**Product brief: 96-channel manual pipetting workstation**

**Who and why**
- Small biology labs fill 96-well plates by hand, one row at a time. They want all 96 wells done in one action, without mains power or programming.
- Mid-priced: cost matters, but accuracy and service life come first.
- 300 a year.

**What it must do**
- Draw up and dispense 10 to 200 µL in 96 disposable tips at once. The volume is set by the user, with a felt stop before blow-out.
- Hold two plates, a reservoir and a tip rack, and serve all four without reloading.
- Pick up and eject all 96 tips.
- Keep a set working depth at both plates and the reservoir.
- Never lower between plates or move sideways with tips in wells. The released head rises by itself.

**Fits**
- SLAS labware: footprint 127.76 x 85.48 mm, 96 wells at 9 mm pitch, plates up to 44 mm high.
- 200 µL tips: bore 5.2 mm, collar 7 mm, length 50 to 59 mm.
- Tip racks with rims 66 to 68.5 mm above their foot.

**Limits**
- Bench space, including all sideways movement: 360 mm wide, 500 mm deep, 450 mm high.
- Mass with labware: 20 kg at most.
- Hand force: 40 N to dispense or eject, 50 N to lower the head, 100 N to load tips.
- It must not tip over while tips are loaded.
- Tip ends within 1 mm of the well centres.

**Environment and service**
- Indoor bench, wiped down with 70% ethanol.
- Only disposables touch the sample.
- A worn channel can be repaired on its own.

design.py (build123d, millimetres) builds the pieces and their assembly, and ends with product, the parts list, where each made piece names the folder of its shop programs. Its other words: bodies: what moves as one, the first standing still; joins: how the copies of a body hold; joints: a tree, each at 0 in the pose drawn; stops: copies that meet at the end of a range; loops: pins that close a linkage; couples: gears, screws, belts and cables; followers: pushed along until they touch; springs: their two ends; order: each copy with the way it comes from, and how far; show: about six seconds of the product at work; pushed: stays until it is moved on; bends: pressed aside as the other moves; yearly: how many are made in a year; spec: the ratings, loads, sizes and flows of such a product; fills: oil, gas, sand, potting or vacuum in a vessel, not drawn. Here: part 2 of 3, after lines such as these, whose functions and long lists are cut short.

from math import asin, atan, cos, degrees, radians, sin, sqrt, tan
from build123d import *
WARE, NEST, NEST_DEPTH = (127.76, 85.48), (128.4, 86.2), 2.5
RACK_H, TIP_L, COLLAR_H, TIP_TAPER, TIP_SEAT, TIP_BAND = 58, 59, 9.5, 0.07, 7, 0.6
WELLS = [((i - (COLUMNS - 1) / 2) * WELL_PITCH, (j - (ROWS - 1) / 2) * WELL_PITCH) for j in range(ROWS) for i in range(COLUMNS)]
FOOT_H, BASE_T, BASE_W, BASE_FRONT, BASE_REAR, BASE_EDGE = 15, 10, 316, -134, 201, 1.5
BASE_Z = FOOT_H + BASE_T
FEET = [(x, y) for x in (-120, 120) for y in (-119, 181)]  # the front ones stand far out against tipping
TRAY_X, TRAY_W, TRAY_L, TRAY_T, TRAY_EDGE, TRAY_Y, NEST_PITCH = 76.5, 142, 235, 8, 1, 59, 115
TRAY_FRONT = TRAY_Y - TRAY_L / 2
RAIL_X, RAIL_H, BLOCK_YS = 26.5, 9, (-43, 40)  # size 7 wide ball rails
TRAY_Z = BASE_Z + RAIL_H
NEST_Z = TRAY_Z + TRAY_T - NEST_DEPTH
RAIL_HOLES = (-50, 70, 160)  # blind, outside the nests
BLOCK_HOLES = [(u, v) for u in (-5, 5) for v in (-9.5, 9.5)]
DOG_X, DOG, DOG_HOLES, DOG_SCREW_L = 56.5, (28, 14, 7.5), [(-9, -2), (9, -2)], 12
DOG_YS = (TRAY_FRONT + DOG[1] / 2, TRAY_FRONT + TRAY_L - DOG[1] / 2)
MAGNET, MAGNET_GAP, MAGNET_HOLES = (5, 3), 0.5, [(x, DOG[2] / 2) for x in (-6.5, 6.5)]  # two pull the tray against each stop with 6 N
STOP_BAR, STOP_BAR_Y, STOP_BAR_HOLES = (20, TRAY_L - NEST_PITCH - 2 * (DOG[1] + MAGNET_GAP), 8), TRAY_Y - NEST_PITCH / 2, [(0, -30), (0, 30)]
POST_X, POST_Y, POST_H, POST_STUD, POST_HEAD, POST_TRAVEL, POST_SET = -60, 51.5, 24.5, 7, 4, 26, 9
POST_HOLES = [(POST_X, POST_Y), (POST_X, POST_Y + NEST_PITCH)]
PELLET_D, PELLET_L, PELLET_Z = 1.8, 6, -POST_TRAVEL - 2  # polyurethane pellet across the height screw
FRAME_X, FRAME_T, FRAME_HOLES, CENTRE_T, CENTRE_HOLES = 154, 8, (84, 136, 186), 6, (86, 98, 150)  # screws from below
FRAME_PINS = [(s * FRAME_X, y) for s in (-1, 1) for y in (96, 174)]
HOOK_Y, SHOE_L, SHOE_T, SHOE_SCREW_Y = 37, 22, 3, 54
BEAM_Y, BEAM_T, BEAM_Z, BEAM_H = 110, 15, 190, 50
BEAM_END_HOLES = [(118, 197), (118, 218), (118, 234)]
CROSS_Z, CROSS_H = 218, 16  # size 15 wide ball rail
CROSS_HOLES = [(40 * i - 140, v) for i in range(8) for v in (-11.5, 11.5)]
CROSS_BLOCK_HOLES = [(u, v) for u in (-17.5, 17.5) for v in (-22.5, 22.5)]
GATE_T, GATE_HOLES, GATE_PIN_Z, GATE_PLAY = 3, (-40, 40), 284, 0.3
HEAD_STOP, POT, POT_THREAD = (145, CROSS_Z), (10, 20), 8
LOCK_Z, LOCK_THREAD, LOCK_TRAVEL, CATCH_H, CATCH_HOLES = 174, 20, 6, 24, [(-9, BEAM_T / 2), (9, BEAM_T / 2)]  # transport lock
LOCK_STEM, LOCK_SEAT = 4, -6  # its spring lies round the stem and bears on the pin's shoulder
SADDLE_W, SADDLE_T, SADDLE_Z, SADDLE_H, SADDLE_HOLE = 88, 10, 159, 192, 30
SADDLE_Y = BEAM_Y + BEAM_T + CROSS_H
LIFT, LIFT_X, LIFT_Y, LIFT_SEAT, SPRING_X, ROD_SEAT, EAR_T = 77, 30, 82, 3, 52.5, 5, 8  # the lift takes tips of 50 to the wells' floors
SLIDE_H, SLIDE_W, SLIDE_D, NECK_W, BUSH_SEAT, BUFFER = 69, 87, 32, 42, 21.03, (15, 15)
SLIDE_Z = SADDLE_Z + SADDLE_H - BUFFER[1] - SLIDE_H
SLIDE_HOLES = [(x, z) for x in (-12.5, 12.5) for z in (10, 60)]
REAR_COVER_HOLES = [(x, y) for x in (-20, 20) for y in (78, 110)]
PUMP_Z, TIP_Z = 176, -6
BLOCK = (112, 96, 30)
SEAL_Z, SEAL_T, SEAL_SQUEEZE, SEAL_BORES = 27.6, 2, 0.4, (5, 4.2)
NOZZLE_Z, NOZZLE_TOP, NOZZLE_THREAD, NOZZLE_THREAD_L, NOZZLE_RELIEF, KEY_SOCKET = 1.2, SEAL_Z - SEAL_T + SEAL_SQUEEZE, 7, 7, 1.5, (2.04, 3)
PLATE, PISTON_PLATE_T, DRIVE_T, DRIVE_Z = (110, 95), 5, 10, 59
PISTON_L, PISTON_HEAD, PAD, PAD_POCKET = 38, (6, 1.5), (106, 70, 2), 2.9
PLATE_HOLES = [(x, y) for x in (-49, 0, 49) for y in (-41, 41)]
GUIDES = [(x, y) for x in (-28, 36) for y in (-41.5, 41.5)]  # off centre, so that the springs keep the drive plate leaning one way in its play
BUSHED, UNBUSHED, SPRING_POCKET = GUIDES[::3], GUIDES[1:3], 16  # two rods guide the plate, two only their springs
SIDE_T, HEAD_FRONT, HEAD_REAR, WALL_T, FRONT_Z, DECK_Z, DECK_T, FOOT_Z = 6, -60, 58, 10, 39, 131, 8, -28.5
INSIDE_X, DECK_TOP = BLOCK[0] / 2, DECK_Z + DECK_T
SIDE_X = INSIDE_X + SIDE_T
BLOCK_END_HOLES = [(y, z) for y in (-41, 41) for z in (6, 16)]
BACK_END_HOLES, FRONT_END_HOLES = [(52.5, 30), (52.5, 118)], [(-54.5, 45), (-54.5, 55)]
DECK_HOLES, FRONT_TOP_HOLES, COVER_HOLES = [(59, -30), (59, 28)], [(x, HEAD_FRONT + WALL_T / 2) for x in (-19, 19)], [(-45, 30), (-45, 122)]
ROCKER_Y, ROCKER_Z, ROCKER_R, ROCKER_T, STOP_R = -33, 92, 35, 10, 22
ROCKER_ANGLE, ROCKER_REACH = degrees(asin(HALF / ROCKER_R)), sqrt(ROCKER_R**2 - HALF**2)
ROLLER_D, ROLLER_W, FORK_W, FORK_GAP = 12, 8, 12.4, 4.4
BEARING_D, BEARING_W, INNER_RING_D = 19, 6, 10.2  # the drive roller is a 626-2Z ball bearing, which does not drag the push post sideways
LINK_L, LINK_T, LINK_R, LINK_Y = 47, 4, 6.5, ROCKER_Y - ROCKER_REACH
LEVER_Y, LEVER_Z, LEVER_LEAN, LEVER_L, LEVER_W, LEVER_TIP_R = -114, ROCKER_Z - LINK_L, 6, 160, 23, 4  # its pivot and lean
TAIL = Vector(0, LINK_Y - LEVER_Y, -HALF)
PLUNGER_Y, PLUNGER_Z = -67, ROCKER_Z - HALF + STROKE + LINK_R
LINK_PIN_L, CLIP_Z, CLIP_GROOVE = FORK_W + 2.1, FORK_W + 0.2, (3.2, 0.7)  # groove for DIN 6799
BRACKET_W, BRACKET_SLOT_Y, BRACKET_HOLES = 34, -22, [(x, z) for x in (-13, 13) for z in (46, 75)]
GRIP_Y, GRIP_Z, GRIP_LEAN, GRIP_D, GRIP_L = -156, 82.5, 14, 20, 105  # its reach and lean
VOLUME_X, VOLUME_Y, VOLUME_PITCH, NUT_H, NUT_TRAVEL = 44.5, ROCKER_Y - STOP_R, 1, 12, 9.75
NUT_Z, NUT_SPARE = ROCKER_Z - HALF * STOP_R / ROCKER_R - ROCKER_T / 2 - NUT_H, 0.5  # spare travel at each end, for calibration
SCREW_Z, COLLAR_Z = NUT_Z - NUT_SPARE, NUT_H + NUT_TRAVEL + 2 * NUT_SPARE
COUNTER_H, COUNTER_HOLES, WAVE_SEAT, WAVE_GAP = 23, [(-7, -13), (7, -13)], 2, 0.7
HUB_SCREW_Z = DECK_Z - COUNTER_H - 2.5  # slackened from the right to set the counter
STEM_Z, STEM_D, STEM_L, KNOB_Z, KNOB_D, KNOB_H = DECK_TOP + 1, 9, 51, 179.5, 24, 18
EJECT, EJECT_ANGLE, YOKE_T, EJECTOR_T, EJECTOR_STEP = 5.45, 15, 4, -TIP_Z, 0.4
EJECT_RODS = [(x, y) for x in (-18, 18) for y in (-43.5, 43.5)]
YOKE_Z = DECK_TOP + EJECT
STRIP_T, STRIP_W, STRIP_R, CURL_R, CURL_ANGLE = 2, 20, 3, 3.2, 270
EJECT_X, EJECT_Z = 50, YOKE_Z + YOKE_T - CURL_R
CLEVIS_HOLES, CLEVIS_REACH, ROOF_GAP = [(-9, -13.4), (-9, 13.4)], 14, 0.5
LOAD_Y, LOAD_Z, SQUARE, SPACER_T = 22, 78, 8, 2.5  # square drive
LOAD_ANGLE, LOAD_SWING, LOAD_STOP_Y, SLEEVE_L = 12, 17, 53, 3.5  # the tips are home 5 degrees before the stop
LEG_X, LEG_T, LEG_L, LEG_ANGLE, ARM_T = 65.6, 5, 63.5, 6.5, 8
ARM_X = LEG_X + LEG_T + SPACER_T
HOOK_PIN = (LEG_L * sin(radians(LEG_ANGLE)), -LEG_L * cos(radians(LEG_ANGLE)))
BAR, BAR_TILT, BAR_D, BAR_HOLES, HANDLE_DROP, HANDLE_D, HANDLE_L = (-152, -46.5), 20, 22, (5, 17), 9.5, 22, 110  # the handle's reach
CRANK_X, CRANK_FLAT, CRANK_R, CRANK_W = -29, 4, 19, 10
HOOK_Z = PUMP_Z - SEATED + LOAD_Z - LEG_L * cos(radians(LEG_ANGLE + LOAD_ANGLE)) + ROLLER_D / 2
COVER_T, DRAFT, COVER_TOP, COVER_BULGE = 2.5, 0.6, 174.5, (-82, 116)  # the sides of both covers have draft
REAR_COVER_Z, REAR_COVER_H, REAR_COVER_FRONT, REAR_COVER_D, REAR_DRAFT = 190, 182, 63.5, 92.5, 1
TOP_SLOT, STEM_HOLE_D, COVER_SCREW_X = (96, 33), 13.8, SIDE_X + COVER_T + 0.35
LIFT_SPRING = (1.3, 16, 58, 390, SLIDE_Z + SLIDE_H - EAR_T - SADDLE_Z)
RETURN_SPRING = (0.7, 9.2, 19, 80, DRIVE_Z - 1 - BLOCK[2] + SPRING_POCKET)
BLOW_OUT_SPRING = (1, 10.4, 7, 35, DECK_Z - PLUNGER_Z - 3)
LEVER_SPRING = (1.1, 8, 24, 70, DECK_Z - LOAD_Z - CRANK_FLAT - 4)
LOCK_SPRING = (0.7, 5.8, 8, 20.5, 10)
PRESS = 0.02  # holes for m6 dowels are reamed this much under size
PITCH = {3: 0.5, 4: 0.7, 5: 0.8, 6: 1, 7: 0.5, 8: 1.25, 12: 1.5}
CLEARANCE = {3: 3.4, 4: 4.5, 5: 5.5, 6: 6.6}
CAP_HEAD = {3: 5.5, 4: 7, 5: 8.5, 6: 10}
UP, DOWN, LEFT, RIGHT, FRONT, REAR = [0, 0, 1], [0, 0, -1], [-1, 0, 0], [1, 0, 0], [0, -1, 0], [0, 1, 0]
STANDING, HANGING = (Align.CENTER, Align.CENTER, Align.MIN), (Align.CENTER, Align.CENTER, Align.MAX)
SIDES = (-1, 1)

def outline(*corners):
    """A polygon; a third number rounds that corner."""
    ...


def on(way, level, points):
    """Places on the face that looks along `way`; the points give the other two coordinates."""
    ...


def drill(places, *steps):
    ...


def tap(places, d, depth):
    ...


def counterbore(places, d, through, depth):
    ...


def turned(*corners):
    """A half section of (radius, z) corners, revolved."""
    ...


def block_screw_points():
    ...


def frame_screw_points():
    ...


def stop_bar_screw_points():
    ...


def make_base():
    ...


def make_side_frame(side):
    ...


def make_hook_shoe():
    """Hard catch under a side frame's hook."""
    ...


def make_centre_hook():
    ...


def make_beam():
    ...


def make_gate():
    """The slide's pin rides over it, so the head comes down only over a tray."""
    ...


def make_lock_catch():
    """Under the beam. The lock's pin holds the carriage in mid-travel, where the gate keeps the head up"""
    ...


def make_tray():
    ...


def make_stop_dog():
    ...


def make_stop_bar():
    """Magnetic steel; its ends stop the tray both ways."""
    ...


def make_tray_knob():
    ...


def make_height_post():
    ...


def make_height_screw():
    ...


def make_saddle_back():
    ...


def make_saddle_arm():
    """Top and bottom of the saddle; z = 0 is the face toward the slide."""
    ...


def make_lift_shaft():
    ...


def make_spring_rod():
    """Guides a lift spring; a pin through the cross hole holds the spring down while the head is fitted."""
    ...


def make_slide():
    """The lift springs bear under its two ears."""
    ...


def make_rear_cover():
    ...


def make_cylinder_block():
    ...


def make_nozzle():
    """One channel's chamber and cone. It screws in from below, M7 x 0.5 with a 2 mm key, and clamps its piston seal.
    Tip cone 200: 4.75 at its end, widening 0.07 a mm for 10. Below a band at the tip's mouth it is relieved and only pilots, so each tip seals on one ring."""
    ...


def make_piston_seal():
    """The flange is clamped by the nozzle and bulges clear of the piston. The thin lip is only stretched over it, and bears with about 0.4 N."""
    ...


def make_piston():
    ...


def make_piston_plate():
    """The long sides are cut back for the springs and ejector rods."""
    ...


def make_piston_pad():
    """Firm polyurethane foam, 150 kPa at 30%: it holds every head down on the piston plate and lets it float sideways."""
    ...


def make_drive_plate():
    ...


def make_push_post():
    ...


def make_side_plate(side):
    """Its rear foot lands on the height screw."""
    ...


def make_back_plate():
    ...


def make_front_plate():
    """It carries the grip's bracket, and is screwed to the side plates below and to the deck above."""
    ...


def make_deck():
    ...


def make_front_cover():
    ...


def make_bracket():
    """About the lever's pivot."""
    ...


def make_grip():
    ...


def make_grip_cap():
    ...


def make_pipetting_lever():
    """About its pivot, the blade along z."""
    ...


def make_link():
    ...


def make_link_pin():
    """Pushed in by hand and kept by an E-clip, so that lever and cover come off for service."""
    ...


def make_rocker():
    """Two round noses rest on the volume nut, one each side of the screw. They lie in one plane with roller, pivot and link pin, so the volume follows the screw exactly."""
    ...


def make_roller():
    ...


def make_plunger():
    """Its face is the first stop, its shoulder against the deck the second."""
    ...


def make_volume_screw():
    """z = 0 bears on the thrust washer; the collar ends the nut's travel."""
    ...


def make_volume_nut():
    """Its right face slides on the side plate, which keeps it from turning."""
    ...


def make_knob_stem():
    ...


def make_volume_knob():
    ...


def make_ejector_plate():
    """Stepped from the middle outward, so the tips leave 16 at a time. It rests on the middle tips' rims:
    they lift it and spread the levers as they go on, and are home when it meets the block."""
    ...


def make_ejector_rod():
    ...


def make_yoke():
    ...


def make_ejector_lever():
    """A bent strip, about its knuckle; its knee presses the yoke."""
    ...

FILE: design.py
def make_clevis():
    """About the lever's pin; its roof keeps the lever from falling outward."""
    foot, roof, gap = DECK_TOP - EJECT_Z, CURL_R + STRIP_T, STRIP_W + 0.5
    with BuildPart() as part:
        with BuildSketch(Plane.XY.offset(foot)):
            outline((-CLEVIS_REACH, -16.8, 1), (6, -16.8, 1), (6, -gap / 2), (-5, -gap / 2, 3.5), (-5, gap / 2, 3.5), (6, gap / 2), (6, 16.8, 1), (-CLEVIS_REACH, 16.8, 1))
        extrude(amount=roof + 3 - foot)
        with Locations((0, 0, roof + ROOF_GAP)):
            Box(40, gap, 20, align=HANGING, mode=Mode.SUBTRACT)
        drill(on(UP, roof + 3, CLEVIS_HOLES), (CLEARANCE[3], 20))
        drill(on(FRONT, -16.8, [(0, 0)]), (6 - PRESS, 40))
    return part.part


# Tip-loading lever

def make_loading_shaft():
    end = ARM_X + ARM_T - 0.3
    with BuildPart() as part:
        Cylinder(6, 2 * LEG_X)
        Box(SQUARE - 0.08, SQUARE - 0.08, 2 * end)
        with Locations((-CRANK_FLAT - 2, 0, CRANK_X)):
            Box(4, 14, CRANK_W + 2.5, mode=Mode.SUBTRACT)
        drill(on(LEFT, -CRANK_FLAT, [(0, CRANK_X)]), (4, 12))
        tap(on(UP, end, [(0, 0)]) + on(DOWN, -end, [(0, 0)]), 5, 12)
    return part.part


def make_crank():
    with BuildPart() as part:
        with BuildSketch(), Locations((0, CRANK_R / 2)):
            RectangleRounded(CRANK_W + 1, CRANK_R + 11, 2)
        extrude(amount=6)
        drill(on(UP, 6, [(0, 0)]), (CLEARANCE[4], 6))
        drill(on(UP, 6, [(0, CRANK_R)]), (8.5, 2))
    return part.part


def make_spacer():
    return turned((6.1, 0), (8.5, 0), (8.5, SPACER_T), (6.1, SPACER_T))


def make_stop_sleeve():
    return make_ring(5.2, 8, SLEEVE_L)


def make_hook_leg():
    """Its fork meets the head of the stop screw at rest and at the end of the swing."""
    reach = LOAD_STOP_Y - LOAD_Y
    gap, root, end = reach * sin(radians(LOAD_SWING / 2)) + CAP_HEAD[5] / 2, reach - 5.5, reach + 3
    with BuildSketch() as fork:
        outline((0, -14), (end, -14, 1.5), (end, -gap, 1), (root, -gap, 2), (root, gap, 2), (end, gap, 1), (end, 13, 1.5), (18, 13, 8), (-1, 8))
    with BuildPart() as part:
        with BuildSketch():
            with BuildLine():
                Line((-9, 0), (HOOK_PIN[0] - 7, HOOK_PIN[1]))
                Line((9, 0), (HOOK_PIN[0] + 7, HOOK_PIN[1]))
                ThreePointArc((-9, 0), (0, 9), (9, 0))
                ThreePointArc((HOOK_PIN[0] - 7, HOOK_PIN[1]), (HOOK_PIN[0], HOOK_PIN[1] - 7), (HOOK_PIN[0] + 7, HOOK_PIN[1]))
            make_face()
            add(fork.sketch, rotation=-LOAD_SWING / 2)
            fillet(vertices().sort_by_distance((10, -16, 0))[0], 3)
            Rectangle(SQUARE, SQUARE, mode=Mode.SUBTRACT)
        extrude(amount=LEG_T)
        drill(on(UP, LEG_T, [HOOK_PIN]), (6, LEG_T))
    return part.part


def make_hook_pin():
    head = ROLLER_W + 0.4
    return turned((0, -LEG_T), (2.8, -LEG_T), (3.015, 0.6 - LEG_T), (3.015, head), (4.5, head), (4.5, head + 1.7), (4.2, head + 2), (0, head + 2))


def make_lever_arm():
    bar = Pos(*BAR) * Rot(0, 0, -BAR_TILT)
    root = (bar * Pos(BAR_HOLES[1], 0)).position
    with BuildPart() as part:
        with BuildSketch():
            Circle(9.5)
            SlotCenterPoint(root / 2, root, 14)
            with Locations(bar * Pos(BAR_D / 2, 0)):
                RectangleRounded(BAR_D + 4, 12, 2)
            fillet([v for v in vertices() if Vector(v).length < 10], 8)
            fillet(vertices().sort_by_distance((bar * Pos(BAR_HOLES[1] - 4, 6)).position)[0], 5)
            Rectangle(SQUARE, SQUARE, mode=Mode.SUBTRACT)
        extrude(amount=ARM_T)
        drill([bar * Pos(u, 0, ARM_T) for u in BAR_HOLES], (CLEARANCE[4], ARM_T))
    return part.part


def make_crossbar():
    with BuildPart() as part:
        with BuildSketch(Plane.XZ):
            outline((-ARM_X, 4), (-ARM_X, -4), (-16, -4, 6.5), (-16, -18, 3), (16, -18, 3), (16, -4, 6.5), (ARM_X, -4), (ARM_X, 4))
        extrude(amount=-BAR_D)
        counterbore(on(REAR, BAR_D, [(0, -HANDLE_DROP)]), 6, BAR_D, 7)
        for s in SIDES:
            tap(on([s, 0, 0], s * ARM_X, [(y, 0) for y in BAR_HOLES]), 4, 9.5)
    return part.part


def make_handle():
    r = HANDLE_D / 2
    with BuildPart() as part:
        add(turned((0, 0), (r + 0.5, 0), (r + 1, 0.5), (r + 1, 20), (r, 24), (r, HANDLE_L, 1.5), (0, HANDLE_L)))
        tap(on(DOWN, 0, [(0, 0)]), 6, 12)
    return part.part


def make_spring(wire, outer, coils, free, fitted):
    return make_ring(outer - 2 * wire, outer, fitted)


# Bought parts

def make_ring(bore, outside, length):
    return turned((bore / 2, 0), (outside / 2, 0), (outside / 2, length), (bore / 2, length))


def make_screw(head, d, length):
    """ISO 4762 cap, 10642 countersunk, 7380 button, 4017 hexagon and 4026 set screws."""
    r, rim = d / 2, CAP_HEAD.get(d, 0) / 2
    crown = {"cap": [(r, 0), (rim, 0), (rim, 0.9 * d), (rim - 0.1 * d, d), (0, d)], "sunk": [(r, -0.62 * d), (1.12 * d, 0), (0, 0)],
             "button": [(r, 0), (0.95 * d, 0), (0.95 * d, 0.1 * d), (0.7 * d, 0.4 * d), (0.4 * d, 0.55 * d), (0, 0.55 * d)]}.get(head, [(r, 0), (0, 0)])
    with BuildPart() as part:
        add(turned((0, -length), (0.78 * r, -length), (r, 0.11 * d - length), *crown))
        with BuildSketch(Plane.XY.offset(crown[-1][1])):
            RegularPolygon({"hex": 0.8, "cap": 0.38, "set": 0.25}.get(head, 0.31) * d, 6, major_radius=False)
        extrude(amount=0.7 * d if head == "hex" else -0.45 * d, mode=Mode.ADD if head == "hex" else Mode.SUBTRACT)
    return part.part


def make_nut(d, across, height):
    with BuildPart() as part:
        with BuildSketch():
            RegularPolygon(across / 2, 6, major_radius=False)
            Circle(d / 2, mode=Mode.SUBTRACT)
        extrude(amount=height)
    return part.part


def make_dowel(d, length):
    return turned((0, 0), (0.4 * d, 0), (d / 2, d / 10), (d / 2, length - d / 10), (0.4 * d, length), (0, length))


def make_bush(bore, flange, length):
    """Flanged plain bearing with a 1 mm wall, sized by the mandrel that presses it in; z = 0 is the flange's back."""
    r, outside = (bore + 0.05) / 2, bore / 2 + 1.018
    return turned((r, -1), (flange / 2, -1), (flange / 2, 0), (outside, 0), (outside, length - 1), (r, length - 1))


def make_clip():
    with BuildPart() as part:
        add(make_ring(CLIP_GROOVE[0], 7, 0.6))
        with Locations((3, 0)):
            Box(6, 2.8, 2, mode=Mode.SUBTRACT)
    return part.part


def make_pot_magnet():
    with BuildPart() as part:
        Cylinder(POT[0] / 2, POT[1], align=STANDING)
        drill(on(UP, POT[1], [(0, 0)]), (4, POT_THREAD))
    return part.part


def make_lock_body():
    """Indexing plunger, M12 x 1.5; z = 0 bears on the work."""
    with BuildPart() as part:
        add(make_nut(LOCK_STEM + 0.05, 14, 6))
        Cylinder(6, LOCK_THREAD, align=HANGING)
        drill(on(DOWN, -LOCK_THREAD, [(0, 0)]), (6.05, LOCK_THREAD + LOCK_SEAT + LOCK_SPRING[-1]))
    return part.part


def make_lock_pin():
    """Pin and knob, pulled back and turned into their rest."""
    knob, stem = 6 + LOCK_TRAVEL, LOCK_STEM / 2
    return turned((0, -LOCK_THREAD), (2.4, -LOCK_THREAD), (3, 0.6 - LOCK_THREAD), (3, LOCK_SEAT), (stem, LOCK_SEAT), (stem, knob),
                  (7.5, knob), (7.5, knob + 11, 3), (12.5, knob + 16, 1), (12.5, knob + 23, 4), (0, knob + 23))


def make_foot():
    return turned((0, -FOOT_H), (12, -FOOT_H, 3), (14, 0), (2, 0), (2, 5), (0, 5))


def make_buffer():
    """z = 0 lies on the plate; the barb spreads behind it."""
    return turned((0, -BUFFER[1]), (BUFFER[0] / 2, -BUFFER[1], 1), (BUFFER[0] / 2, 0), (4, 0), (4, SADDLE_T), (4.7, SADDLE_T), (3, SADDLE_T + 3), (0, SADDLE_T + 3))


def make_pellet():
    """At its free length; the post's thread squeezes it by a quarter."""
    with BuildPart() as part:
        Cylinder(PELLET_D / 2, PELLET_L, rotation=(0, 90, 0))
    return part.part


def rail_section(width, height, play=0):
    with BuildSketch() as sketch:
        Rectangle(width + 2 * play, height + play, align=(Align.CENTER, Align.MIN))
        with Locations(*[(s * width / 2, 0.65 * height) for s in SIDES]):
            Rectangle(2 - 2 * play, 0.3 * height - 2 * play, mode=Mode.SUBTRACT)
    return sketch.sketch


def make_rail(width, height, length, holes, tapped):
    with BuildPart() as part:
        with BuildSketch(Plane.YZ):
            add(rail_section(width, height))
        extrude(amount=length / 2, both=True)
        if tapped:
            drill(on(DOWN, 0, holes), (4, 7))
        else:
            drill(on(UP, height, holes), (CLEARANCE[3], height), (6, 3.2))
    return part.part


def make_rail_block(rail, size, top, holes, hole):
    with BuildPart() as part:
        with BuildSketch(Plane.YZ):
            with Locations((0, top - size[2] / 2)):
                Rectangle(*size[1:])
            add(rail_section(*rail, 0.03), mode=Mode.SUBTRACT)
        extrude(amount=size[0] / 2, both=True)
        drill(on(UP, top, holes), hole)
    return part.part


def make_counter():
    with BuildPart() as part:
        with BuildSketch(), Locations((0, -6.5)):
            RectangleRounded(22, 31, 1)
        extrude(amount=-COUNTER_H)
        drill(on(UP, 0, [(0, 0)]), (14.06, COUNTER_H))
        drill(on(UP, 0, COUNTER_HOLES), (3, 9))
    return part.part


def make_counter_hub():
    with BuildPart() as part:
        add(turned((STEM_D / 2, -5), (8.5, -5), (8.5, -0.1), (7, -0.1), (7, COUNTER_H - 1), (STEM_D / 2, COUNTER_H - 1)))
        drill(on(RIGHT, 8.5, [(0, -2.5)]), (3, 8.5))
    return part.part


def make_tip():
    """Tip 200: bore 5.2 at the top, narrowing 0.07 a mm."""
    return turned((2.6, 0), (2.6 - 5 * TIP_TAPER, -10), (2.2, -22), (0.25, -TIP_L), (0.5, -TIP_L), (2.7, -22), (2.85, -COLLAR_H), (3.5, -COLLAR_H), (3.5, 0))


def make_ware(kind, height):
    # SBS ware: a flange, a body and its wells
    with BuildPart() as part:
        with BuildSketch():
            RectangleRounded(*WARE, 3)
        extrude(amount={"plate": 16, "rack": height - 6}.get(kind, 2.41))
        with BuildSketch():
            RectangleRounded(124, 82, 3)
        extrude(amount=height)
        with BuildSketch(Plane.XY.offset(height)):
            if kind == "trough":
                RectangleRounded(106, 78, 1)
            else:
                with Locations(*WELLS):
                    Rectangle(8.2, 8.2) if kind == "deep" else Circle(2.9 if kind == "rack" else 3.45)
        extrude(amount=2 - height, mode=Mode.SUBTRACT)
    return part.part


# Places

HEAD = Pos(0, 0, PUMP_Z)
TRAYS = [Pos(s * TRAY_X, 0, TRAY_Z) for s in SIDES]
RAILS = [tray * Pos(s * RAIL_X, 0, 0) * Rot(180, 0, 90) for tray in TRAYS for s in SIDES]
DOGS = [tray * Pos(s * DOG_X, y, -DOG[2]) * Rot(0, 0, a) for s, tray in zip(SIDES, TRAYS) for y, a in zip(DOG_YS, (0, 180))]
POSTS = [TRAYS[k] * Pos(*POST_HOLES[nest], TRAY_T) for k, nest in ((0, 0), (0, 1), (1, 0))]
LOCK = Pos(0, SADDLE_Y + SADDLE_T, LOCK_Z) * Rot(-90, 0, 0)
CROSS = Pos(0, BEAM_Y + BEAM_T, CROSS_Z) * Rot(-90, 0, 0)
SADDLE_ARMS = [Pos(0, LIFT_Y, SADDLE_Z) * Rot(0, 180, 0), Pos(0, LIFT_Y, SADDLE_Z + SADDLE_H)]
RETURN_SEATS = [HEAD * Pos(*p, BLOCK[2] - SPRING_POCKET + (p in UNBUSHED)) for p in GUIDES]
ROCKER = HEAD * Pos(0, ROCKER_Y, ROCKER_Z) * Rot(ROCKER_ANGLE, 0, 0)
DRIVE_ROLLER = ROCKER * Pos(-BEARING_W / 2, ROCKER_R) * Rot(0, 90, 0)
LEVER = HEAD * Pos(0, LEVER_Y, LEVER_Z)
GRIP = HEAD * Pos(0, GRIP_Y, GRIP_Z) * Rot(GRIP_LEAN, 0, 0)
VOLUME = HEAD * Pos(VOLUME_X, VOLUME_Y, 0)
EJECTORS = [HEAD * Rot(0, 0, a) * Pos(EJECT_X, 0, EJECT_Z) for a in (180, 0)]
LOAD = HEAD * Pos(0, LOAD_Y, LOAD_Z)
CROSSBAR = LOAD * Pos(0, *BAR) * Rot(-BAR_TILT, 0, 0)
ACROSS = Plane.YZ.location
LINK_PINS = [Pos(p.position) * ACROSS * Pos(0, 0, -FORK_W / 2) for p in (LEVER * Pos(TAIL), ROCKER * Pos(0, -ROCKER_R))]


def at(frame, way, level, points):
    return [frame * place for place in on(way, level, points)]


def both_sides(frame, x, points, outward=1):
    return [place for s in SIDES for place in at(frame, [s * outward, 0, 0], s * x, points)]


def many(part, places):
    return [place * part for place in places]


if __name__ == "__main__":
    floor, centre = Pos(), [(0, 0)]
    assembly = Compound(children=[
        Pos(0, 0, FOOT_H) * make_base(),  # Base-1
        *many(make_foot(), on(UP, FOOT_H, FEET)),  # Foot
        *many(make_stop_bar(), [Pos(s * (TRAY_X + DOG_X), STOP_BAR_Y, BASE_Z) for s in SIDES]),  # Stop bar
        *many(make_screw("cap", 4, 16), on(DOWN, FOOT_H, stop_bar_screw_points())),  # Stop bar screw
        *many(make_dowel(4, 16), on(UP, BASE_Z - 9, FRAME_PINS)),  # Frame pin
        Pos(-FRAME_X, 0, BASE_Z) * make_side_frame(-1),  # Left side frame-1
        Pos(FRAME_X, 0, BASE_Z) * make_side_frame(1),  # Right side frame-1
        Pos(0, 0, BASE_Z) * make_centre_hook(),  # Centre hook-1
        *many(make_screw("cap", 4, 20), on(DOWN, FOOT_H, frame_screw_points())),  # Frame screw
        *many(make_screw("cap", 3, 20), on(DOWN, FOOT_H, [(0, y) for y in CENTRE_HOLES])),  # Centre screw
        *many(make_hook_shoe(), [Pos(s * FRAME_X, HOOK_Y, HOOK_Z) for s in SIDES]),  # Hook shoe
        *many(make_screw("sunk", 3, 10), on(DOWN, HOOK_Z, [(s * FRAME_X, SHOE_SCREW_Y) for s in SIDES])),  # Shoe screw
        Pos(0, BEAM_Y, BEAM_Z) * make_beam(),  # Beam-1
        *many(make_screw("sunk", 4, 12), both_sides(floor, FRAME_X + FRAME_T / 2, BEAM_END_HOLES)),  # Beam screw
        CROSS * make_rail(42, 9.5, 296, CROSS_HOLES, True),  # Cross rail-1
        *many(make_screw("cap", 4, 16), on(FRONT, BEAM_Y + 4.5, [(x, CROSS_Z + v) for x, v in CROSS_HOLES])),  # Cross rail screw
        Pos(0, BEAM_Y, CROSS_Z) * Rot(90, 0, 0) * make_gate(),  # Gate-1
        *many(make_screw("cap", 4, 10), on(FRONT, BEAM_Y - GATE_T, [(x, CROSS_Z) for x in GATE_HOLES])),  # Gate screw
        *many(make_screw("set", 4, 25), both_sides(floor, TRAY_X + SADDLE_W / 2 + POT[1] - POT_THREAD + 25, [HEAD_STOP])),  # Head stop, thread lock
        *many(make_nut(4, 7, 3.2), both_sides(floor, FRAME_X - FRAME_T / 2, [HEAD_STOP], -1)),  # Head stop nut
        *many(make_pot_magnet(), both_sides(floor, TRAY_X + SADDLE_W / 2, [HEAD_STOP])),  # Head stop magnet
        Pos(0, BEAM_Y, BEAM_Z) * make_lock_catch(),  # Lock catch-1
        *many(make_screw("cap", 4, 30), at(Pos(0, BEAM_Y, BEAM_Z), DOWN, -CATCH_H, CATCH_HOLES)),  # Catch screw

        *many(make_rail_block((14, 5.2), (31, 25, 7.1), RAIL_H, BLOCK_HOLES, (3, 3)), [Pos(0, y) * rail for rail in RAILS for y in BLOCK_YS]),  # Tray block
        *many(make_screw("cap", 3, 8), on(DOWN, FOOT_H + 4.5, block_screw_points())),  # Block screw
        *many(make_tray(), TRAYS),  # Tray
        *many(make_rail(14, 5.2, TRAY_L - 1, [(TRAY_Y - RAIL_HOLES[0] - 30 * i, 0) for i in range(8)], False), [Pos(0, TRAY_Y) * rail for rail in RAILS]),  # Tray rail
        *many(make_screw("cap", 3, 6), [Pos(0, y) * rail * Pos(0, 0, 2) for rail in RAILS for y in RAIL_HOLES]),  # Tray rail screw
        *many(make_stop_dog(), DOGS),  # Stop dog
        *many(make_screw("cap", 3, 8), [p for dog in DOGS for p in at(dog, DOWN, 3.3, DOG_HOLES)]),  # Dog screw
        *many(Cylinder(MAGNET[0] / 2, MAGNET[1], align=STANDING), [p for dog in DOGS for p in at(dog, FRONT, DOG[1] / 2, MAGNET_HOLES)]),  # Tray magnet
        *many(make_screw("set", 4, DOG_SCREW_L), [p for dog in DOGS for p in at(dog, FRONT, DOG[1] / 2 + MAGNET_GAP - DOG_SCREW_L, [(0, DOG[2] / 2)])]),  # Tray stop, thread lock
        *many(make_screw("set", 4, 16), [p for tray in TRAYS for p in at(tray, REAR, TRAY_FRONT + 8, [(0, TRAY_T / 2)])]),  # Knob stud
        *many(make_tray_knob(), [p for tray in TRAYS for p in at(tray, FRONT, TRAY_FRONT, [(0, TRAY_T / 2)])]),  # Tray knob
        *many(make_height_post(), POSTS),  # Height post
        *many(make_height_screw(), [post * Pos(0, 0, POST_H + POST_SET) for post in POSTS]),  # Height screw
        *many(make_pellet(), [post * Pos(0, 0, POST_H + POST_SET + PELLET_Z) for post in POSTS]),  # Locking pellet

        CROSS * make_rail_block((42, 9.5), (74, 60, 12.6), CROSS_H, CROSS_BLOCK_HOLES, (4, 4.5)),  # Cross block-1
        Pos(0, SADDLE_Y + SADDLE_T / 2, SADDLE_Z) * make_saddle_back(),  # Saddle back-1
        LOCK * make_lock_body(),  # Lock body-1
        LOCK * make_lock_pin(),  # Lock knob-1
        LOCK * Pos(0, 0, LOCK_SEAT) * make_spring(*LOCK_SPRING),  # Lock spring-1
        *many(make_screw("cap", 4, 10), at(CROSS, UP, CROSS_H + SADDLE_T - 4, CROSS_BLOCK_HOLES)),  # Saddle screw
        *many(make_saddle_arm(), SADDLE_ARMS),  # Saddle arm
        *many(make_screw("sunk", 5, 20), [arm * Pos(s * x, y, SADDLE_T) for arm in SADDLE_ARMS for x, y in ((SADDLE_HOLE, SADDLE_Y + SADDLE_T / 2 - LIFT_Y), (LIFT_X, 0)) for s in SIDES]),  # Arm screw
        *many(make_lift_shaft(), [Pos(s * LIFT_X, LIFT_Y, SADDLE_Z - LIFT_SEAT) for s in SIDES]),  # Lift shaft
        *many(make_spring_rod(), [Pos(s * SPRING_X, LIFT_Y, SADDLE_Z - ROD_SEAT) for s in SIDES]),  # Spring rod
        *many(make_spring(*LIFT_SPRING), [Pos(s * SPRING_X, LIFT_Y, SADDLE_Z) for s in SIDES]),  # Lift spring
        Pos(0, LIFT_Y, SLIDE_Z - LIFT - 40) * make_dowel(8, 40),  # Bottom stop-1
        SADDLE_ARMS[1] * make_buffer(),  # Top stop-1
        Pos(0, REAR_COVER_FRONT, REAR_COVER_Z) * make_rear_cover(),  # Rear cover-1
        *many(make_screw("cap", 3, 8), on(UP, SADDLE_Z + SADDLE_H + SADDLE_T + COVER_T, REAR_COVER_HOLES)),  # Rear cover screw

        Pos(0, LIFT_Y, SLIDE_Z) * make_slide(),  # Slide-1
        *many(make_ring(12.04, 21, 30), [Pos(s * LIFT_X, LIFT_Y, SLIDE_Z + z) for z in (0, SLIDE_H - 30) for s in SIDES]),  # Ball bush
        Pos(0, BEAM_Y - 0.5, GATE_PIN_Z) * Rot(90, 0, 0) * make_dowel(8, 24),  # Gate pin-1
        *many(make_screw("cap", 5, 40), on(REAR, LIFT_Y + SLIDE_D / 2 - 9, [(x, SLIDE_Z + z) for x, z in SLIDE_HOLES])),  # Slide screw

        HEAD * make_cylinder_block(),  # Cylinder block-1
        *many(make_nozzle(), at(HEAD, UP, 0, WELLS)),  # Nozzle
        *many(make_piston_seal(), at(HEAD, UP, SEAL_Z, WELLS)),  # Piston seal
        *many(make_dowel(6, 80), at(HEAD, UP, 0, GUIDES)),  # Guide rod
        *many(make_spring(*RETURN_SPRING), RETURN_SEATS),  # Return spring
        HEAD * Pos(0, 0, DRIVE_Z - PISTON_PLATE_T) * make_piston_plate(),  # Piston plate-1
        *many(make_piston(), at(HEAD, UP, DRIVE_Z, WELLS)),  # Piston
        HEAD * Pos(0, 0, DRIVE_Z + PAD_POCKET - PAD[2]) * make_piston_pad(),  # Piston pad-1
        HEAD * Pos(0, 0, DRIVE_Z) * make_drive_plate(),  # Drive plate-1
        *many(make_bush(6, 12, 15), at(HEAD, UP, DRIVE_Z, BUSHED)),  # Guide bush
        HEAD * Pos(0, 0, DRIVE_Z + DRIVE_T) * make_push_post(),  # Push post-1
        *many(make_screw("cap", 4, 10), at(HEAD, UP, DRIVE_Z + DRIVE_T - 4.5, PLATE_HOLES)),  # Drive plate screw, thread lock

        HEAD * Pos(-INSIDE_X, 0, 0) * make_side_plate(-1),  # Left side plate-1
        HEAD * Pos(INSIDE_X, 0, 0) * make_side_plate(1),  # Right side plate-1
        HEAD * Pos(0, HEAD_REAR, 0) * make_back_plate(),  # Back plate-1
        HEAD * Pos(0, HEAD_FRONT, 0) * make_front_plate(),  # Front plate-1
        *many(make_screw("sunk", 4, 14), both_sides(HEAD, SIDE_X, BLOCK_END_HOLES + BACK_END_HOLES + FRONT_END_HOLES)),  # Side screw
        HEAD * Pos(0, 0, DECK_Z) * make_deck(),  # Deck-1
        *many(make_screw("cap", 3, 16), at(HEAD, UP, DECK_TOP, [(s * x, y) for s in SIDES for x, y in DECK_HOLES] + FRONT_TOP_HOLES)),  # Deck screw
        HEAD * make_front_cover(),  # Front cover-1
        *many(make_screw("sunk", 3, 8), both_sides(HEAD, COVER_SCREW_X, COVER_HOLES)),  # Front cover screw

        LEVER * make_bracket(),  # Bracket-1
        *many(make_screw("sunk", 4, 20), at(HEAD, REAR, HEAD_FRONT + WALL_T, BRACKET_HOLES)),  # Bracket screw
        GRIP * Pos(0, 0, -14) * Rot(180, 0, 0) * make_screw("set", 8, 30),  # Grip stud, thread lock-1
        GRIP * make_grip(),  # Grip-1
        GRIP * Pos(0, 0, GRIP_L) * make_grip_cap(),  # Grip cap-1
        LEVER * Rot(-LEVER_LEAN, 0, 0) * make_pipetting_lever(),  # Pipetting lever-1
        *many(make_bush(6, 12, 5), both_sides(LEVER, LEVER_W / 2 + 1.1, centre) + both_sides(ROCKER, INSIDE_X, centre)),  # Pivot bush
        LEVER * ACROSS * Pos(0, 0, -16) * make_dowel(6, 32),  # Lever pin-1
        LEVER * Rot(180 - LEVER_LEAN, 0, 0) * Pos(0, 0, 8) * make_screw("set", 4, 5),  # Lever screw, thread lock-1
        LEVER * Pos(TAIL) * ACROSS * Pos(0, 0, -LINK_T / 2) * make_link(),  # Link-1
        *many(make_link_pin(), LINK_PINS),  # Link pin
        *many(make_clip(), [p * Pos(0, 0, CLIP_Z + 0.05) * Rot(0, 0, a) for p, a in zip(LINK_PINS, (90, -90))]),  # Link clip
        ROCKER * make_rocker(),  # Rocker-1
        *many(make_dowel(6, 20), both_sides(ROCKER, SIDE_X - 0.5, centre, -1)),  # Trunnion
        ROCKER * Pos(-9, ROCKER_R) * ACROSS * make_dowel(6, 18),  # Roller pin-1
        DRIVE_ROLLER * make_ring(6, INNER_RING_D, BEARING_W),  # Drive bearing inner ring-1
        DRIVE_ROLLER * make_ring(INNER_RING_D + 0.04, BEARING_D, BEARING_W),  # Drive bearing outer ring-1
        *many(make_roller(), both_sides(LOAD, LEG_X + LEG_T + 0.2, [HOOK_PIN])),  # Roller
        HEAD * Pos(0, PLUNGER_Y, PLUNGER_Z) * make_plunger(),  # Plunger-1
        HEAD * Pos(0, PLUNGER_Y, PLUNGER_Z + 3) * make_spring(*BLOW_OUT_SPRING),  # Blow-out spring-1
        HEAD * Pos(0, PLUNGER_Y, DECK_TOP) * make_nut(4, 7, 5),  # Plunger nut-1

        VOLUME * Pos(0, 0, SCREW_Z - 1) * make_ring(5.3, 10, 1),  # Thrust washer-1
        VOLUME * Pos(0, 0, SCREW_Z) * make_volume_screw(),  # Volume screw-1
        VOLUME * Pos(0, 0, NUT_Z) * make_volume_nut(),  # Volume nut-1
        VOLUME * Pos(0, 0, DECK_Z) * make_counter(),  # Counter-1
        VOLUME * Pos(0, 0, DECK_Z - COUNTER_H) * make_counter_hub(),  # Counter hub-1
        *many(make_screw("cap", 3, 16), at(VOLUME, UP, DECK_TOP, COUNTER_HOLES)),  # Counter screw
        VOLUME * Pos(0, 0, DECK_Z + WAVE_SEAT - WAVE_GAP) * make_ring(6.4, 12, WAVE_GAP),  # Wave washer-1
        VOLUME * Pos(0, 0, STEM_Z) * make_knob_stem(),  # Knob stem-1
        VOLUME * Pos(0, 0, KNOB_Z) * make_volume_knob(),  # Volume knob-1

        *many(make_screw("set", 3, 4), at(VOLUME, RIGHT, STEM_D / 2 + 3.985, [(0, HUB_SCREW_Z)]) + at(VOLUME, RIGHT, 6.98, [(0, STEM_Z + 6)])
              + at(VOLUME, REAR, STEM_D / 2 + 3.985, [(0, KNOB_Z + 6)])),  # Set screw, thread lock

        HEAD * make_ejector_plate(),  # Ejector plate-1
        *many(make_ejector_rod(), at(HEAD, UP, 0, EJECT_RODS)),  # Ejector rod
        *many(make_screw("sunk", 3, 8), at(HEAD, DOWN, -3, EJECT_RODS)),  # Ejector plate screw, thread lock
        HEAD * Pos(0, 0, YOKE_Z) * make_yoke(),  # Yoke-1
        *many(make_screw("cap", 3, 10), at(HEAD, UP, YOKE_Z + YOKE_T, EJECT_RODS)),  # Yoke screw, thread lock
        *many(make_clevis(), EJECTORS),  # Clevis
        *many(make_ejector_lever(), EJECTORS),  # Ejector lever
        *many(make_dowel(6, 32), [p * Pos(0, 16) * Rot(90, 0, 0) for p in EJECTORS]),  # Ejector pin
        *many(make_screw("cap", 3, 20), [q for p in EJECTORS for q in at(p, UP, CURL_R + STRIP_T + 3, CLEVIS_HOLES)]),  # Clevis screw

        *many(make_bush(12, 20, 7), both_sides(LOAD, SIDE_X, centre, -1)),  # Shaft bush
        LOAD * Rot(0, 90, 0) * make_loading_shaft(),  # Loading shaft-1
        LOAD * Pos(CRANK_X, 0, CRANK_FLAT) * make_crank(),  # Crank-1
        LOAD * Pos(CRANK_X, 0, CRANK_FLAT + 6) * make_screw("cap", 4, 14),  # Crank screw, thread lock-1
        LOAD * Pos(CRANK_X, CRANK_R, CRANK_FLAT + 4) * make_spring(*LEVER_SPRING),  # Lever spring-1
        HEAD * Pos(CRANK_X, LOAD_Y + CRANK_R, DECK_TOP - 30) * make_dowel(5, 30),  # Spring guide-1
        *many(make_stop_sleeve(), both_sides(HEAD, SIDE_X, [(LOAD_STOP_Y, LOAD_Z)])),  # Stop sleeve
        *many(make_screw("cap", 5, 20), both_sides(HEAD, SIDE_X + SLEEVE_L, [(LOAD_STOP_Y, LOAD_Z)])),  # Stop screw
        *many(make_spacer(), both_sides(LOAD, LEG_X - SPACER_T, centre) + both_sides(LOAD, LEG_X + LEG_T, centre)),  # Spacer
        *many(make_hook_leg(), [LOAD * Pos(x, 0) * ACROSS for x in (-LEG_X - LEG_T, LEG_X)]),  # Hook leg
        *many(make_hook_pin(), both_sides(LOAD, LEG_X + LEG_T, [HOOK_PIN])),  # Hook pin
        *many(make_lever_arm(), [LOAD * Pos(x, 0) * ACROSS for x in (-ARM_X - ARM_T, ARM_X)]),  # Lever arm
        *many(make_ring(5.3, 15, 1.2), both_sides(LOAD, ARM_X + ARM_T, centre)),  # Shaft washer
        *many(make_screw("hex", 5, 12), both_sides(LOAD, ARM_X + ARM_T + 1.2, centre)),  # Shaft screw, thread lock
        CROSSBAR * make_crossbar(),  # Crossbar-1
        *many(make_screw("button", 4, 16), both_sides(CROSSBAR, ARM_X + ARM_T, [(y, 0) for y in BAR_HOLES])),  # Crossbar screw, thread lock
        CROSSBAR * Pos(0, 0, -HANDLE_DROP) * Rot(90, 0, 0) * make_handle(),  # Handle-1
        CROSSBAR * Pos(0, BAR_D - 7, -HANDLE_DROP) * Rot(-90, 0, 0) * make_screw("cap", 6, 25),  # Handle screw, thread lock-1

        *many(make_tip(), at(HEAD, UP, TIP_Z, WELLS)),  # Tip
        Pos(-TRAY_X, 0, NEST_Z) * make_ware("plate", 23),  # Well plate-1
        Pos(-TRAY_X, NEST_PITCH, NEST_Z) * make_ware("deep", 44),  # Deep-well plate-1
        Pos(TRAY_X, 0, NEST_Z) * make_ware("trough", 28),  # Reservoir-1
        Pos(TRAY_X, NEST_PITCH, NEST_Z) * make_ware("rack", RACK_H),  # Tip rack-1
    ])

ALU, HARD_ALU, STAINLESS, SHEET, ACETAL = "aluminium 6061-T6", "aluminium 7075-T6", "stainless steel 303", "stainless steel 304", "acetal (POM)"
MADE = {
    (ALU, "aluminium"): ["Base", "Left side frame", "Right side frame", "Lock catch", "Tray", "Stop dog", "Saddle arm", "Slide", "Cylinder block",
                         "Piston plate", "Drive plate", "Left side plate", "Right side plate", "Back plate", "Front plate", "Deck", "Bracket", "Ejector plate", "Yoke",
                         "Crank", "Spacer", "Lever arm", "Crossbar"],
    ("mild steel S235", "zinc steel"): ["Beam", "Saddle back"],
    ("stainless steel 430", "stainless steel"): ["Stop bar"],
    (HARD_ALU, "aluminium"): ["Centre hook", "Hook shoe", "Rocker", "Clevis"],
    (ALU, "black"): ["Height post", "Grip", "Grip cap", "Pipetting lever", "Volume knob", "Handle"],
    (STAINLESS, "stainless steel"): ["Nozzle", "Push post", "Plunger", "Knob stem", "Ejector rod", "Stop sleeve"],
    ("stainless steel 17-4PH", "stainless steel"): ["Volume screw", "Loading shaft", "Hook leg", "Hook pin", "Link pin"],  # sold already aged to H1150
    (STAINLESS, "blackened steel"): ["Height screw"],
    (SHEET, "stainless steel"): ["Gate", "Piston"],
    ("steel C45", "black paint"): ["Ejector lever"],
    ("hardened shaft steel", "chrome"): ["Lift shaft"],  # the bar is sold ground and hard-chromed
    ("phosphor bronze", "bronze"): ["Link"],
    ("phosphor bronze", "nickel"): ["Roller"],
    ("brass C360", "brass"): ["Volume nut"],
    ("spring steel", "steel"): ["Lift spring", "Return spring", "Blow-out spring", "Lever spring"],
    (ACETAL, "black plastic"): ["Tray knob", "Spring rod"],
    ("rubber FKM", "black rubber"): ["Piston seal"],  # 60 Shore A, greased
    ("ABS", "white plastic"): ["Front cover", "Rear cover"],
    ("foam", "grey foam"): ["Piston pad"],  # microcellular polyurethane
}
STANDARD = {
    "Stop bar screw": "ISO4762 M4x16", "Frame pin": "ISO2338 4x16", "Catch screw": "ISO4762 M4x30", "Tray magnet": "MAGNET 5x3", "Lever screw, thread lock": "ISO4026 M4x5",
    "Frame screw": "ISO4762 M4x20", "Shoe screw": "ISO10642 M3x10", "Beam screw": "ISO10642 M4x12", "Cross rail screw": "ISO4762 M4x16",
    "Gate screw": "ISO4762 M4x10", "Head stop, thread lock": "ISO4026 M4x25", "Head stop nut": "ISO4032 M4", "Block screw": "ISO4762 M3x8", "Tray rail screw": "ISO4762 M3x6",
    "Dog screw": "ISO4762 M3x8", "Tray stop, thread lock": "ISO4026 M4x12", "Knob stud": "ISO4026 M4x16", "Saddle screw": "ISO4762 M4x10", "Arm screw": "ISO10642 M5x20",
    "Bottom stop": "ISO2338 8x40", "Centre screw": "ISO4762 M3x20", "Rear cover screw": "ISO4762 M3x8", "Gate pin": "ISO2338 8x24",
    "Slide screw": "ISO4762 M5x40", "Guide rod": "ISO2338 6x80", "Drive plate screw, thread lock": "ISO4762 M4x10",
    "Side screw": "ISO10642 M4x14", "Deck screw": "ISO4762 M3x16", "Front cover screw": "ISO10642 M3x8", "Bracket screw": "ISO10642 M4x20", "Grip stud, thread lock": "ISO4026 M8x30",
    "Lever pin": "ISO2338 6x32", "Link clip": "DIN6799 3.2", "Trunnion": "ISO2338 6x20", "Roller pin": "ISO2338 6x18", "Stop screw": "ISO4762 M5x20",
    "Drive bearing inner ring": "BEARING 626", "Drive bearing outer ring": "BEARING 626",
    "Plunger nut": "ISO10511 M4", "Thrust washer": "ISO7089 M5", "Counter screw": "ISO4762 M3x16", "Set screw, thread lock": "ISO4026 M3x4",
    "Ejector plate screw, thread lock": "ISO10642 M3x8", "Yoke screw, thread lock": "ISO4762 M3x10", "Ejector pin": "ISO2338 6x32", "Clevis screw": "ISO4762 M3x20", "Crank screw, thread lock": "ISO4762 M4x14",
    "Spring guide": "ISO2338 5x30", "Shaft screw, thread lock": "ISO4017 M5x12", "Crossbar screw, thread lock": "ISO7380 M4x16", "Handle screw, thread lock": "ISO4762 M6x25",
}


def unit(name, material, finish, grams, **more):
    return {"bought": name, "material": material, "finish": finish, "grams": grams, **more}


def threads(d, male, points, start, end, pitch=None):
    return [{"male": male, "d": d, "pitch": pitch or PITCH[d], "from": [*p, start], "to": [*p, end]} for p in points]


TRAY_GUIDE, CROSS_GUIDE = "wide miniature ball guide, size 7, 234 long, two blocks", "wide miniature ball guide, size 15, 296 long, one long block"
COUNTER = "mechanical position counter, 3 digits, 20 a turn, hollow shaft 9, running torque 5 N mm"
INDEX_PLUNGER = "sprung indexing plunger with rest position, M12 x 1.5, pin 6 x 6, spring 2 N/mm, free length 20.5"
pieces = {name: {"folder": name.lower().replace(" ", "_").replace("-", "_"), "material": material, "finish": finish} for (material, finish), names in MADE.items() for name in names}
pieces |= {name: {"bought": size} | ({"material": SHEET, "finish": "stainless steel"} if " M" in size else {}) for name, size in STANDARD.items()}
pieces |= {
    "Foot": unit("rubber foot 28 x 15 with M4 stud", "rubber", "black rubber", 12, threads=threads(4, True, [(0, 0)], 0, 5)),
    "Tray rail": unit(TRAY_GUIDE, "stainless steel 440C", "stainless steel", 120),
    "Tray block": unit(TRAY_GUIDE, "stainless steel 440C", "stainless steel", 20, threads=threads(3, False, BLOCK_HOLES, RAIL_H, RAIL_H - 3)),
    "Cross rail": unit(CROSS_GUIDE, "stainless steel 440C", "stainless steel", 850, threads=threads(4, False, CROSS_HOLES, 0, 7)),
    "Cross block": unit(CROSS_GUIDE, "stainless steel 440C", "stainless steel", 215, threads=threads(4, False, CROSS_BLOCK_HOLES, CROSS_H, CROSS_H - 4.5)),
    "Top stop": unit("push-in rubber buffer 15 x 15, 60 Shore A, for an 8 hole in a 10 plate", "rubber NBR", "black rubber", 4),
    "Locking pellet": unit("polyurethane round cord, 90 Shore A, 1.8 x 6", "rubber PU", "black rubber", 0.02),
    "Head stop magnet": unit("AlNiCo deep pot magnet 10 x 20, M4, 8.5 N", "steel", "zinc steel", 11, threads=threads(4, False, [(0, 0)], POT[1], POT[1] - POT_THREAD)),
    "Lock body": unit(INDEX_PLUNGER, STAINLESS, "stainless steel", 20, threads=threads(12, True, [(0, 0)], 0, -LOCK_THREAD)),
    "Lock knob": unit(INDEX_PLUNGER, STAINLESS, "black plastic", 14),
    "Lock spring": unit(INDEX_PLUNGER, "stainless spring steel 301", "stainless steel", 0.5),
    "Ball bush": unit("linear ball bearing LM12UU, 12 x 21 x 30", "bearing steel 100Cr6", "steel", 42),
    "Guide bush": unit("flanged plain bearing 6 x 8 x 15", "sintered bronze", "bronze", 3),
    "Pivot bush": unit("flanged plain bearing 6 x 8 x 5", "sintered bronze", "bronze", 1.5),
    "Shaft bush": unit("flanged plain bearing 12 x 14 x 7", "sintered bronze", "bronze", 3),
    "Wave washer": unit("wave spring washer 6.4 x 12 x 0.2, 1.6 free, 25 N at 0.7", "stainless spring steel 301", "stainless steel", 0.2),
    "Shaft washer": unit("large washer ISO 7093, M5", SHEET, "stainless steel", 1.5),
    "Counter": unit(COUNTER, "PA6-GF30", "light grey plastic", 18, threads=threads(3, False, COUNTER_HOLES, 0, -9)),
    "Counter hub": unit(COUNTER, STAINLESS, "stainless steel", 12, threads=[{"male": False, "d": 3, "pitch": 0.5, "from": [8.5, 0, -2.5], "to": [4.5, 0, -2.5]}]),
    "Tip": unit("pipette tip 200 microlitres", "PP medical", "#3a9fb4 clear", 0.3, prop=True),
    "Well plate": unit("96-well plate, SBS", "PP medical", "#ececee plastic", 50, prop=True),
    "Deep-well plate": unit("96-well deep-well plate, SBS", "PP medical", "#e4e4e8 plastic", 95, prop=True),
    "Reservoir": unit("reagent reservoir, SBS", "PP medical", "#b4c3d0 plastic", 45, prop=True),
    "Tip rack": unit("rack for 96 tips, SBS", "PP", "black plastic", 90, prop=True),
}
pieces["Nozzle"]["threads"] = threads(NOZZLE_THREAD, True, [(0, 0)], NOZZLE_Z + NOZZLE_RELIEF, NOZZLE_Z + NOZZLE_THREAD_L)
pieces["Cylinder block"]["threads"] = threads(NOZZLE_THREAD, False, WELLS, NOZZLE_Z, NOZZLE_Z + NOZZLE_THREAD_L + 1)
pieces["Volume screw"]["threads"] = threads(8, True, [(0, 0)], 0, COLLAR_Z - 2, VOLUME_PITCH)
pieces["Volume nut"]["threads"] = threads(8, False, [(0, 0)], 0, NUT_H, VOLUME_PITCH)
pieces["Height screw"]["threads"] = threads(5, True, [(0, 0)], -1.5, -POST_TRAVEL - 5)
pieces["Height post"]["threads"] = threads(8, True, [(0, 0)], -2, -POST_STUD) + threads(5, False, [(0, 0)], POST_H, -POST_STUD)
pieces["Tray"]["threads"] = threads(8, False, POST_HOLES, 0, TRAY_T)
pieces["Grip cap"]["threads"] = threads(8, True, [(0, 0)], -2, -12)
pieces["Grip"]["threads"] = threads(8, False, [(0, 0)], GRIP_L, GRIP_L - 18)


def copies(name, last, first=1):
    return [f"{name}-{i}" for i in range(first, last + 1)]


def put(names, way=UP, travel=40):
    return {"put": names.split("; ") if isinstance(names, str) else names, "from": list(way), "travel": travel}


def put_sides(name, each, travel=40, first=1):
    """The first half of the copies from the left, the second from the right."""
    return [put(copies(name, first + each - 1, first), LEFT, travel), put(copies(name, first + 2 * each - 1, first + each), RIGHT, travel)]


def group(name, first, *steps):
    return {"group": name, "steps": [{"put": [first]}, *steps]}


def names_in(steps):
    """Every copy that these steps put."""
    return [n for step in steps for n in (names_in(step["steps"]) if "group" in step else step["put"]) if n[0] != "@"]


def tray_group(k):
    dogs = [step for n, (inner, outer) in enumerate(((REAR, FRONT), (FRONT, REAR)), 2 * k - 1)
            for step in (group(f"dog {n}", f"Stop dog-{n}", put(copies("Tray magnet", 2 * n, 2 * n - 1), inner), put(f"Tray stop, thread lock-{n}", outer)), put(f"@dog {n}", DOWN))]
    return group(f"tray {k}", f"Tray-{k}", put(copies("Tray rail", 2 * k, 2 * k - 1), DOWN), put(copies("Tray rail screw", 6 * k, 6 * k - 5), DOWN), put(copies("Tray block", 4 * k, 4 * k - 3), FRONT, 120),
                 *dogs, put(copies("Dog screw", 4 * k, 4 * k - 3), DOWN), group(f"knob {k}", f"Tray knob-{k}", put(f"Knob stud-{k}", REAR)), put(f"@knob {k}", FRONT),
                 put(copies("Height post", k + 1, 2 * k - 1)))


def ejector_steps(k, inward):
    return [group(f"ejector {k}", f"Clevis-{k}", put(f"Ejector lever-{k}", DOWN, 15), put(f"Ejector pin-{k}", FRONT)),
            {"put": [f"@ejector {k}"], "path": [[0, 0, 12], [8.5 * inward, 0, 0], [0, 0, 70]]}]


def leg_steps(k, side):
    return [put(f"Stop sleeve-{k}", side), put(f"Stop screw-{k}", side), put(f"Spacer-{k}", side),
            group(f"leg {k}", f"Hook leg-{k}", put(f"Roller-{k}", side), put(f"Hook pin-{k}", side)), put(f"@leg {k}", side)]


def height_screw_group(k):
    return group(f"height screw {k}", f"Height screw-{k}", put(f"Locking pellet-{k}", RIGHT, 10))


def along(place):
    return [round(c, 4) for c in place.z_axis.direction]


def point(place):
    return [round(c, 3) for c in place.position]


UNDER_LEVER = along(Rot(180 - LEVER_LEAN, 0, 0))
PISTON_SET = group("piston set", "Drive plate-1", put(copies("Guide bush", 2), DOWN), put("Push post-1"), put("Piston pad-1", DOWN),
                   group("pistons", "Piston plate-1", put(copies("Piston", 96))), put("@pistons", DOWN), put(copies("Drive plate screw, thread lock", 6)))
EJECTOR_SET = group("ejector set", "Ejector plate-1", put(copies("Ejector rod", 4)), put(copies("Ejector plate screw, thread lock", 4), DOWN))
SLIDE_SET = group("slide", "Slide-1", put(copies("Ball bush", 2), DOWN), put(copies("Ball bush", 4, 3)), put("Gate pin-1", REAR))
HANDLE_SET = group("handle", "Crossbar-1", put("Handle-1", along(CROSSBAR * Rot(90, 0, 0))), put("Handle screw, thread lock-1", along(CROSSBAR * Rot(-90, 0, 0))))
HEAD_STEPS = group(
    "head", "Cylinder block-1", put(copies("Guide rod", 4)), put(copies("Piston seal", 96), DOWN, 28), put(copies("Nozzle", 96), DOWN, 28),
    put(copies("Return spring", 4), UP, 80), PISTON_SET, put("@piston set", UP, 65),
    group("left side", "Left side plate-1", put("Pivot bush-3", RIGHT), put("Shaft bush-1", LEFT)), put("@left side", LEFT), put(copies("Side screw", 4), LEFT),
    put("Back plate-1", REAR), put(copies("Side screw", 6, 5), LEFT),
    # Two forked feelers centre the bearing and back its inner ring while the pin is pressed through.
    group("rocker", "Rocker-1", *put_sides("Trunnion", 1), put("Drive bearing inner ring-1; Drive bearing outer ring-1", REAR), put("Roller pin-1", RIGHT)),
    put("@rocker", RIGHT, 130) | {"turn": {"at": point(ROCKER), "axis": RIGHT, "angle": 5}},
    group("right side", "Right side plate-1", put("Pivot bush-4", LEFT), put("Shaft bush-2", RIGHT)), put("@right side", RIGHT), put(copies("Side screw", 14, 9), RIGHT),
    group("front", "Front plate-1", put("Thrust washer-1"), group("volume screw", "Volume screw-1", put("Volume nut-1", DOWN)), put("@volume screw", UP, 90),
          group("bracket", "Bracket-1", put("Pivot bush-1", RIGHT, 10), put("Pivot bush-2", LEFT, 10)), put("@bracket", FRONT), put(copies("Bracket screw", 4), REAR)), put("@front", FRONT),
    put(copies("Side screw", 8, 7), LEFT), put(copies("Side screw", 16, 15), RIGHT), put("Link-1", UP, 100), put("Link pin-2", LEFT), put("Link clip-2", UP, 10),
    put("Loading shaft-1", RIGHT, 170), put("Crank-1", UP, 60), put("Crank screw, thread lock-1", UP, 60), put("Lever spring-1", UP, 60),
    put("Counter-1; Counter hub-1", UP, 60), put("Set screw, thread lock-1", RIGHT), put("Wave washer-1"),
    group("deck", "Deck-1", put("Spring guide-1", DOWN), put("Blow-out spring-1", DOWN), put("Plunger-1", DOWN, 45), put("Plunger nut-1")), put("@deck", UP, 80),
    put(copies("Deck screw", 6) + copies("Counter screw", 2)),
    EJECTOR_SET, put("@ejector set", DOWN, 165), put("Yoke-1"), put(copies("Yoke screw, thread lock", 4)),
    put("Front cover-1", FRONT, 245), *put_sides("Front cover screw", 2),
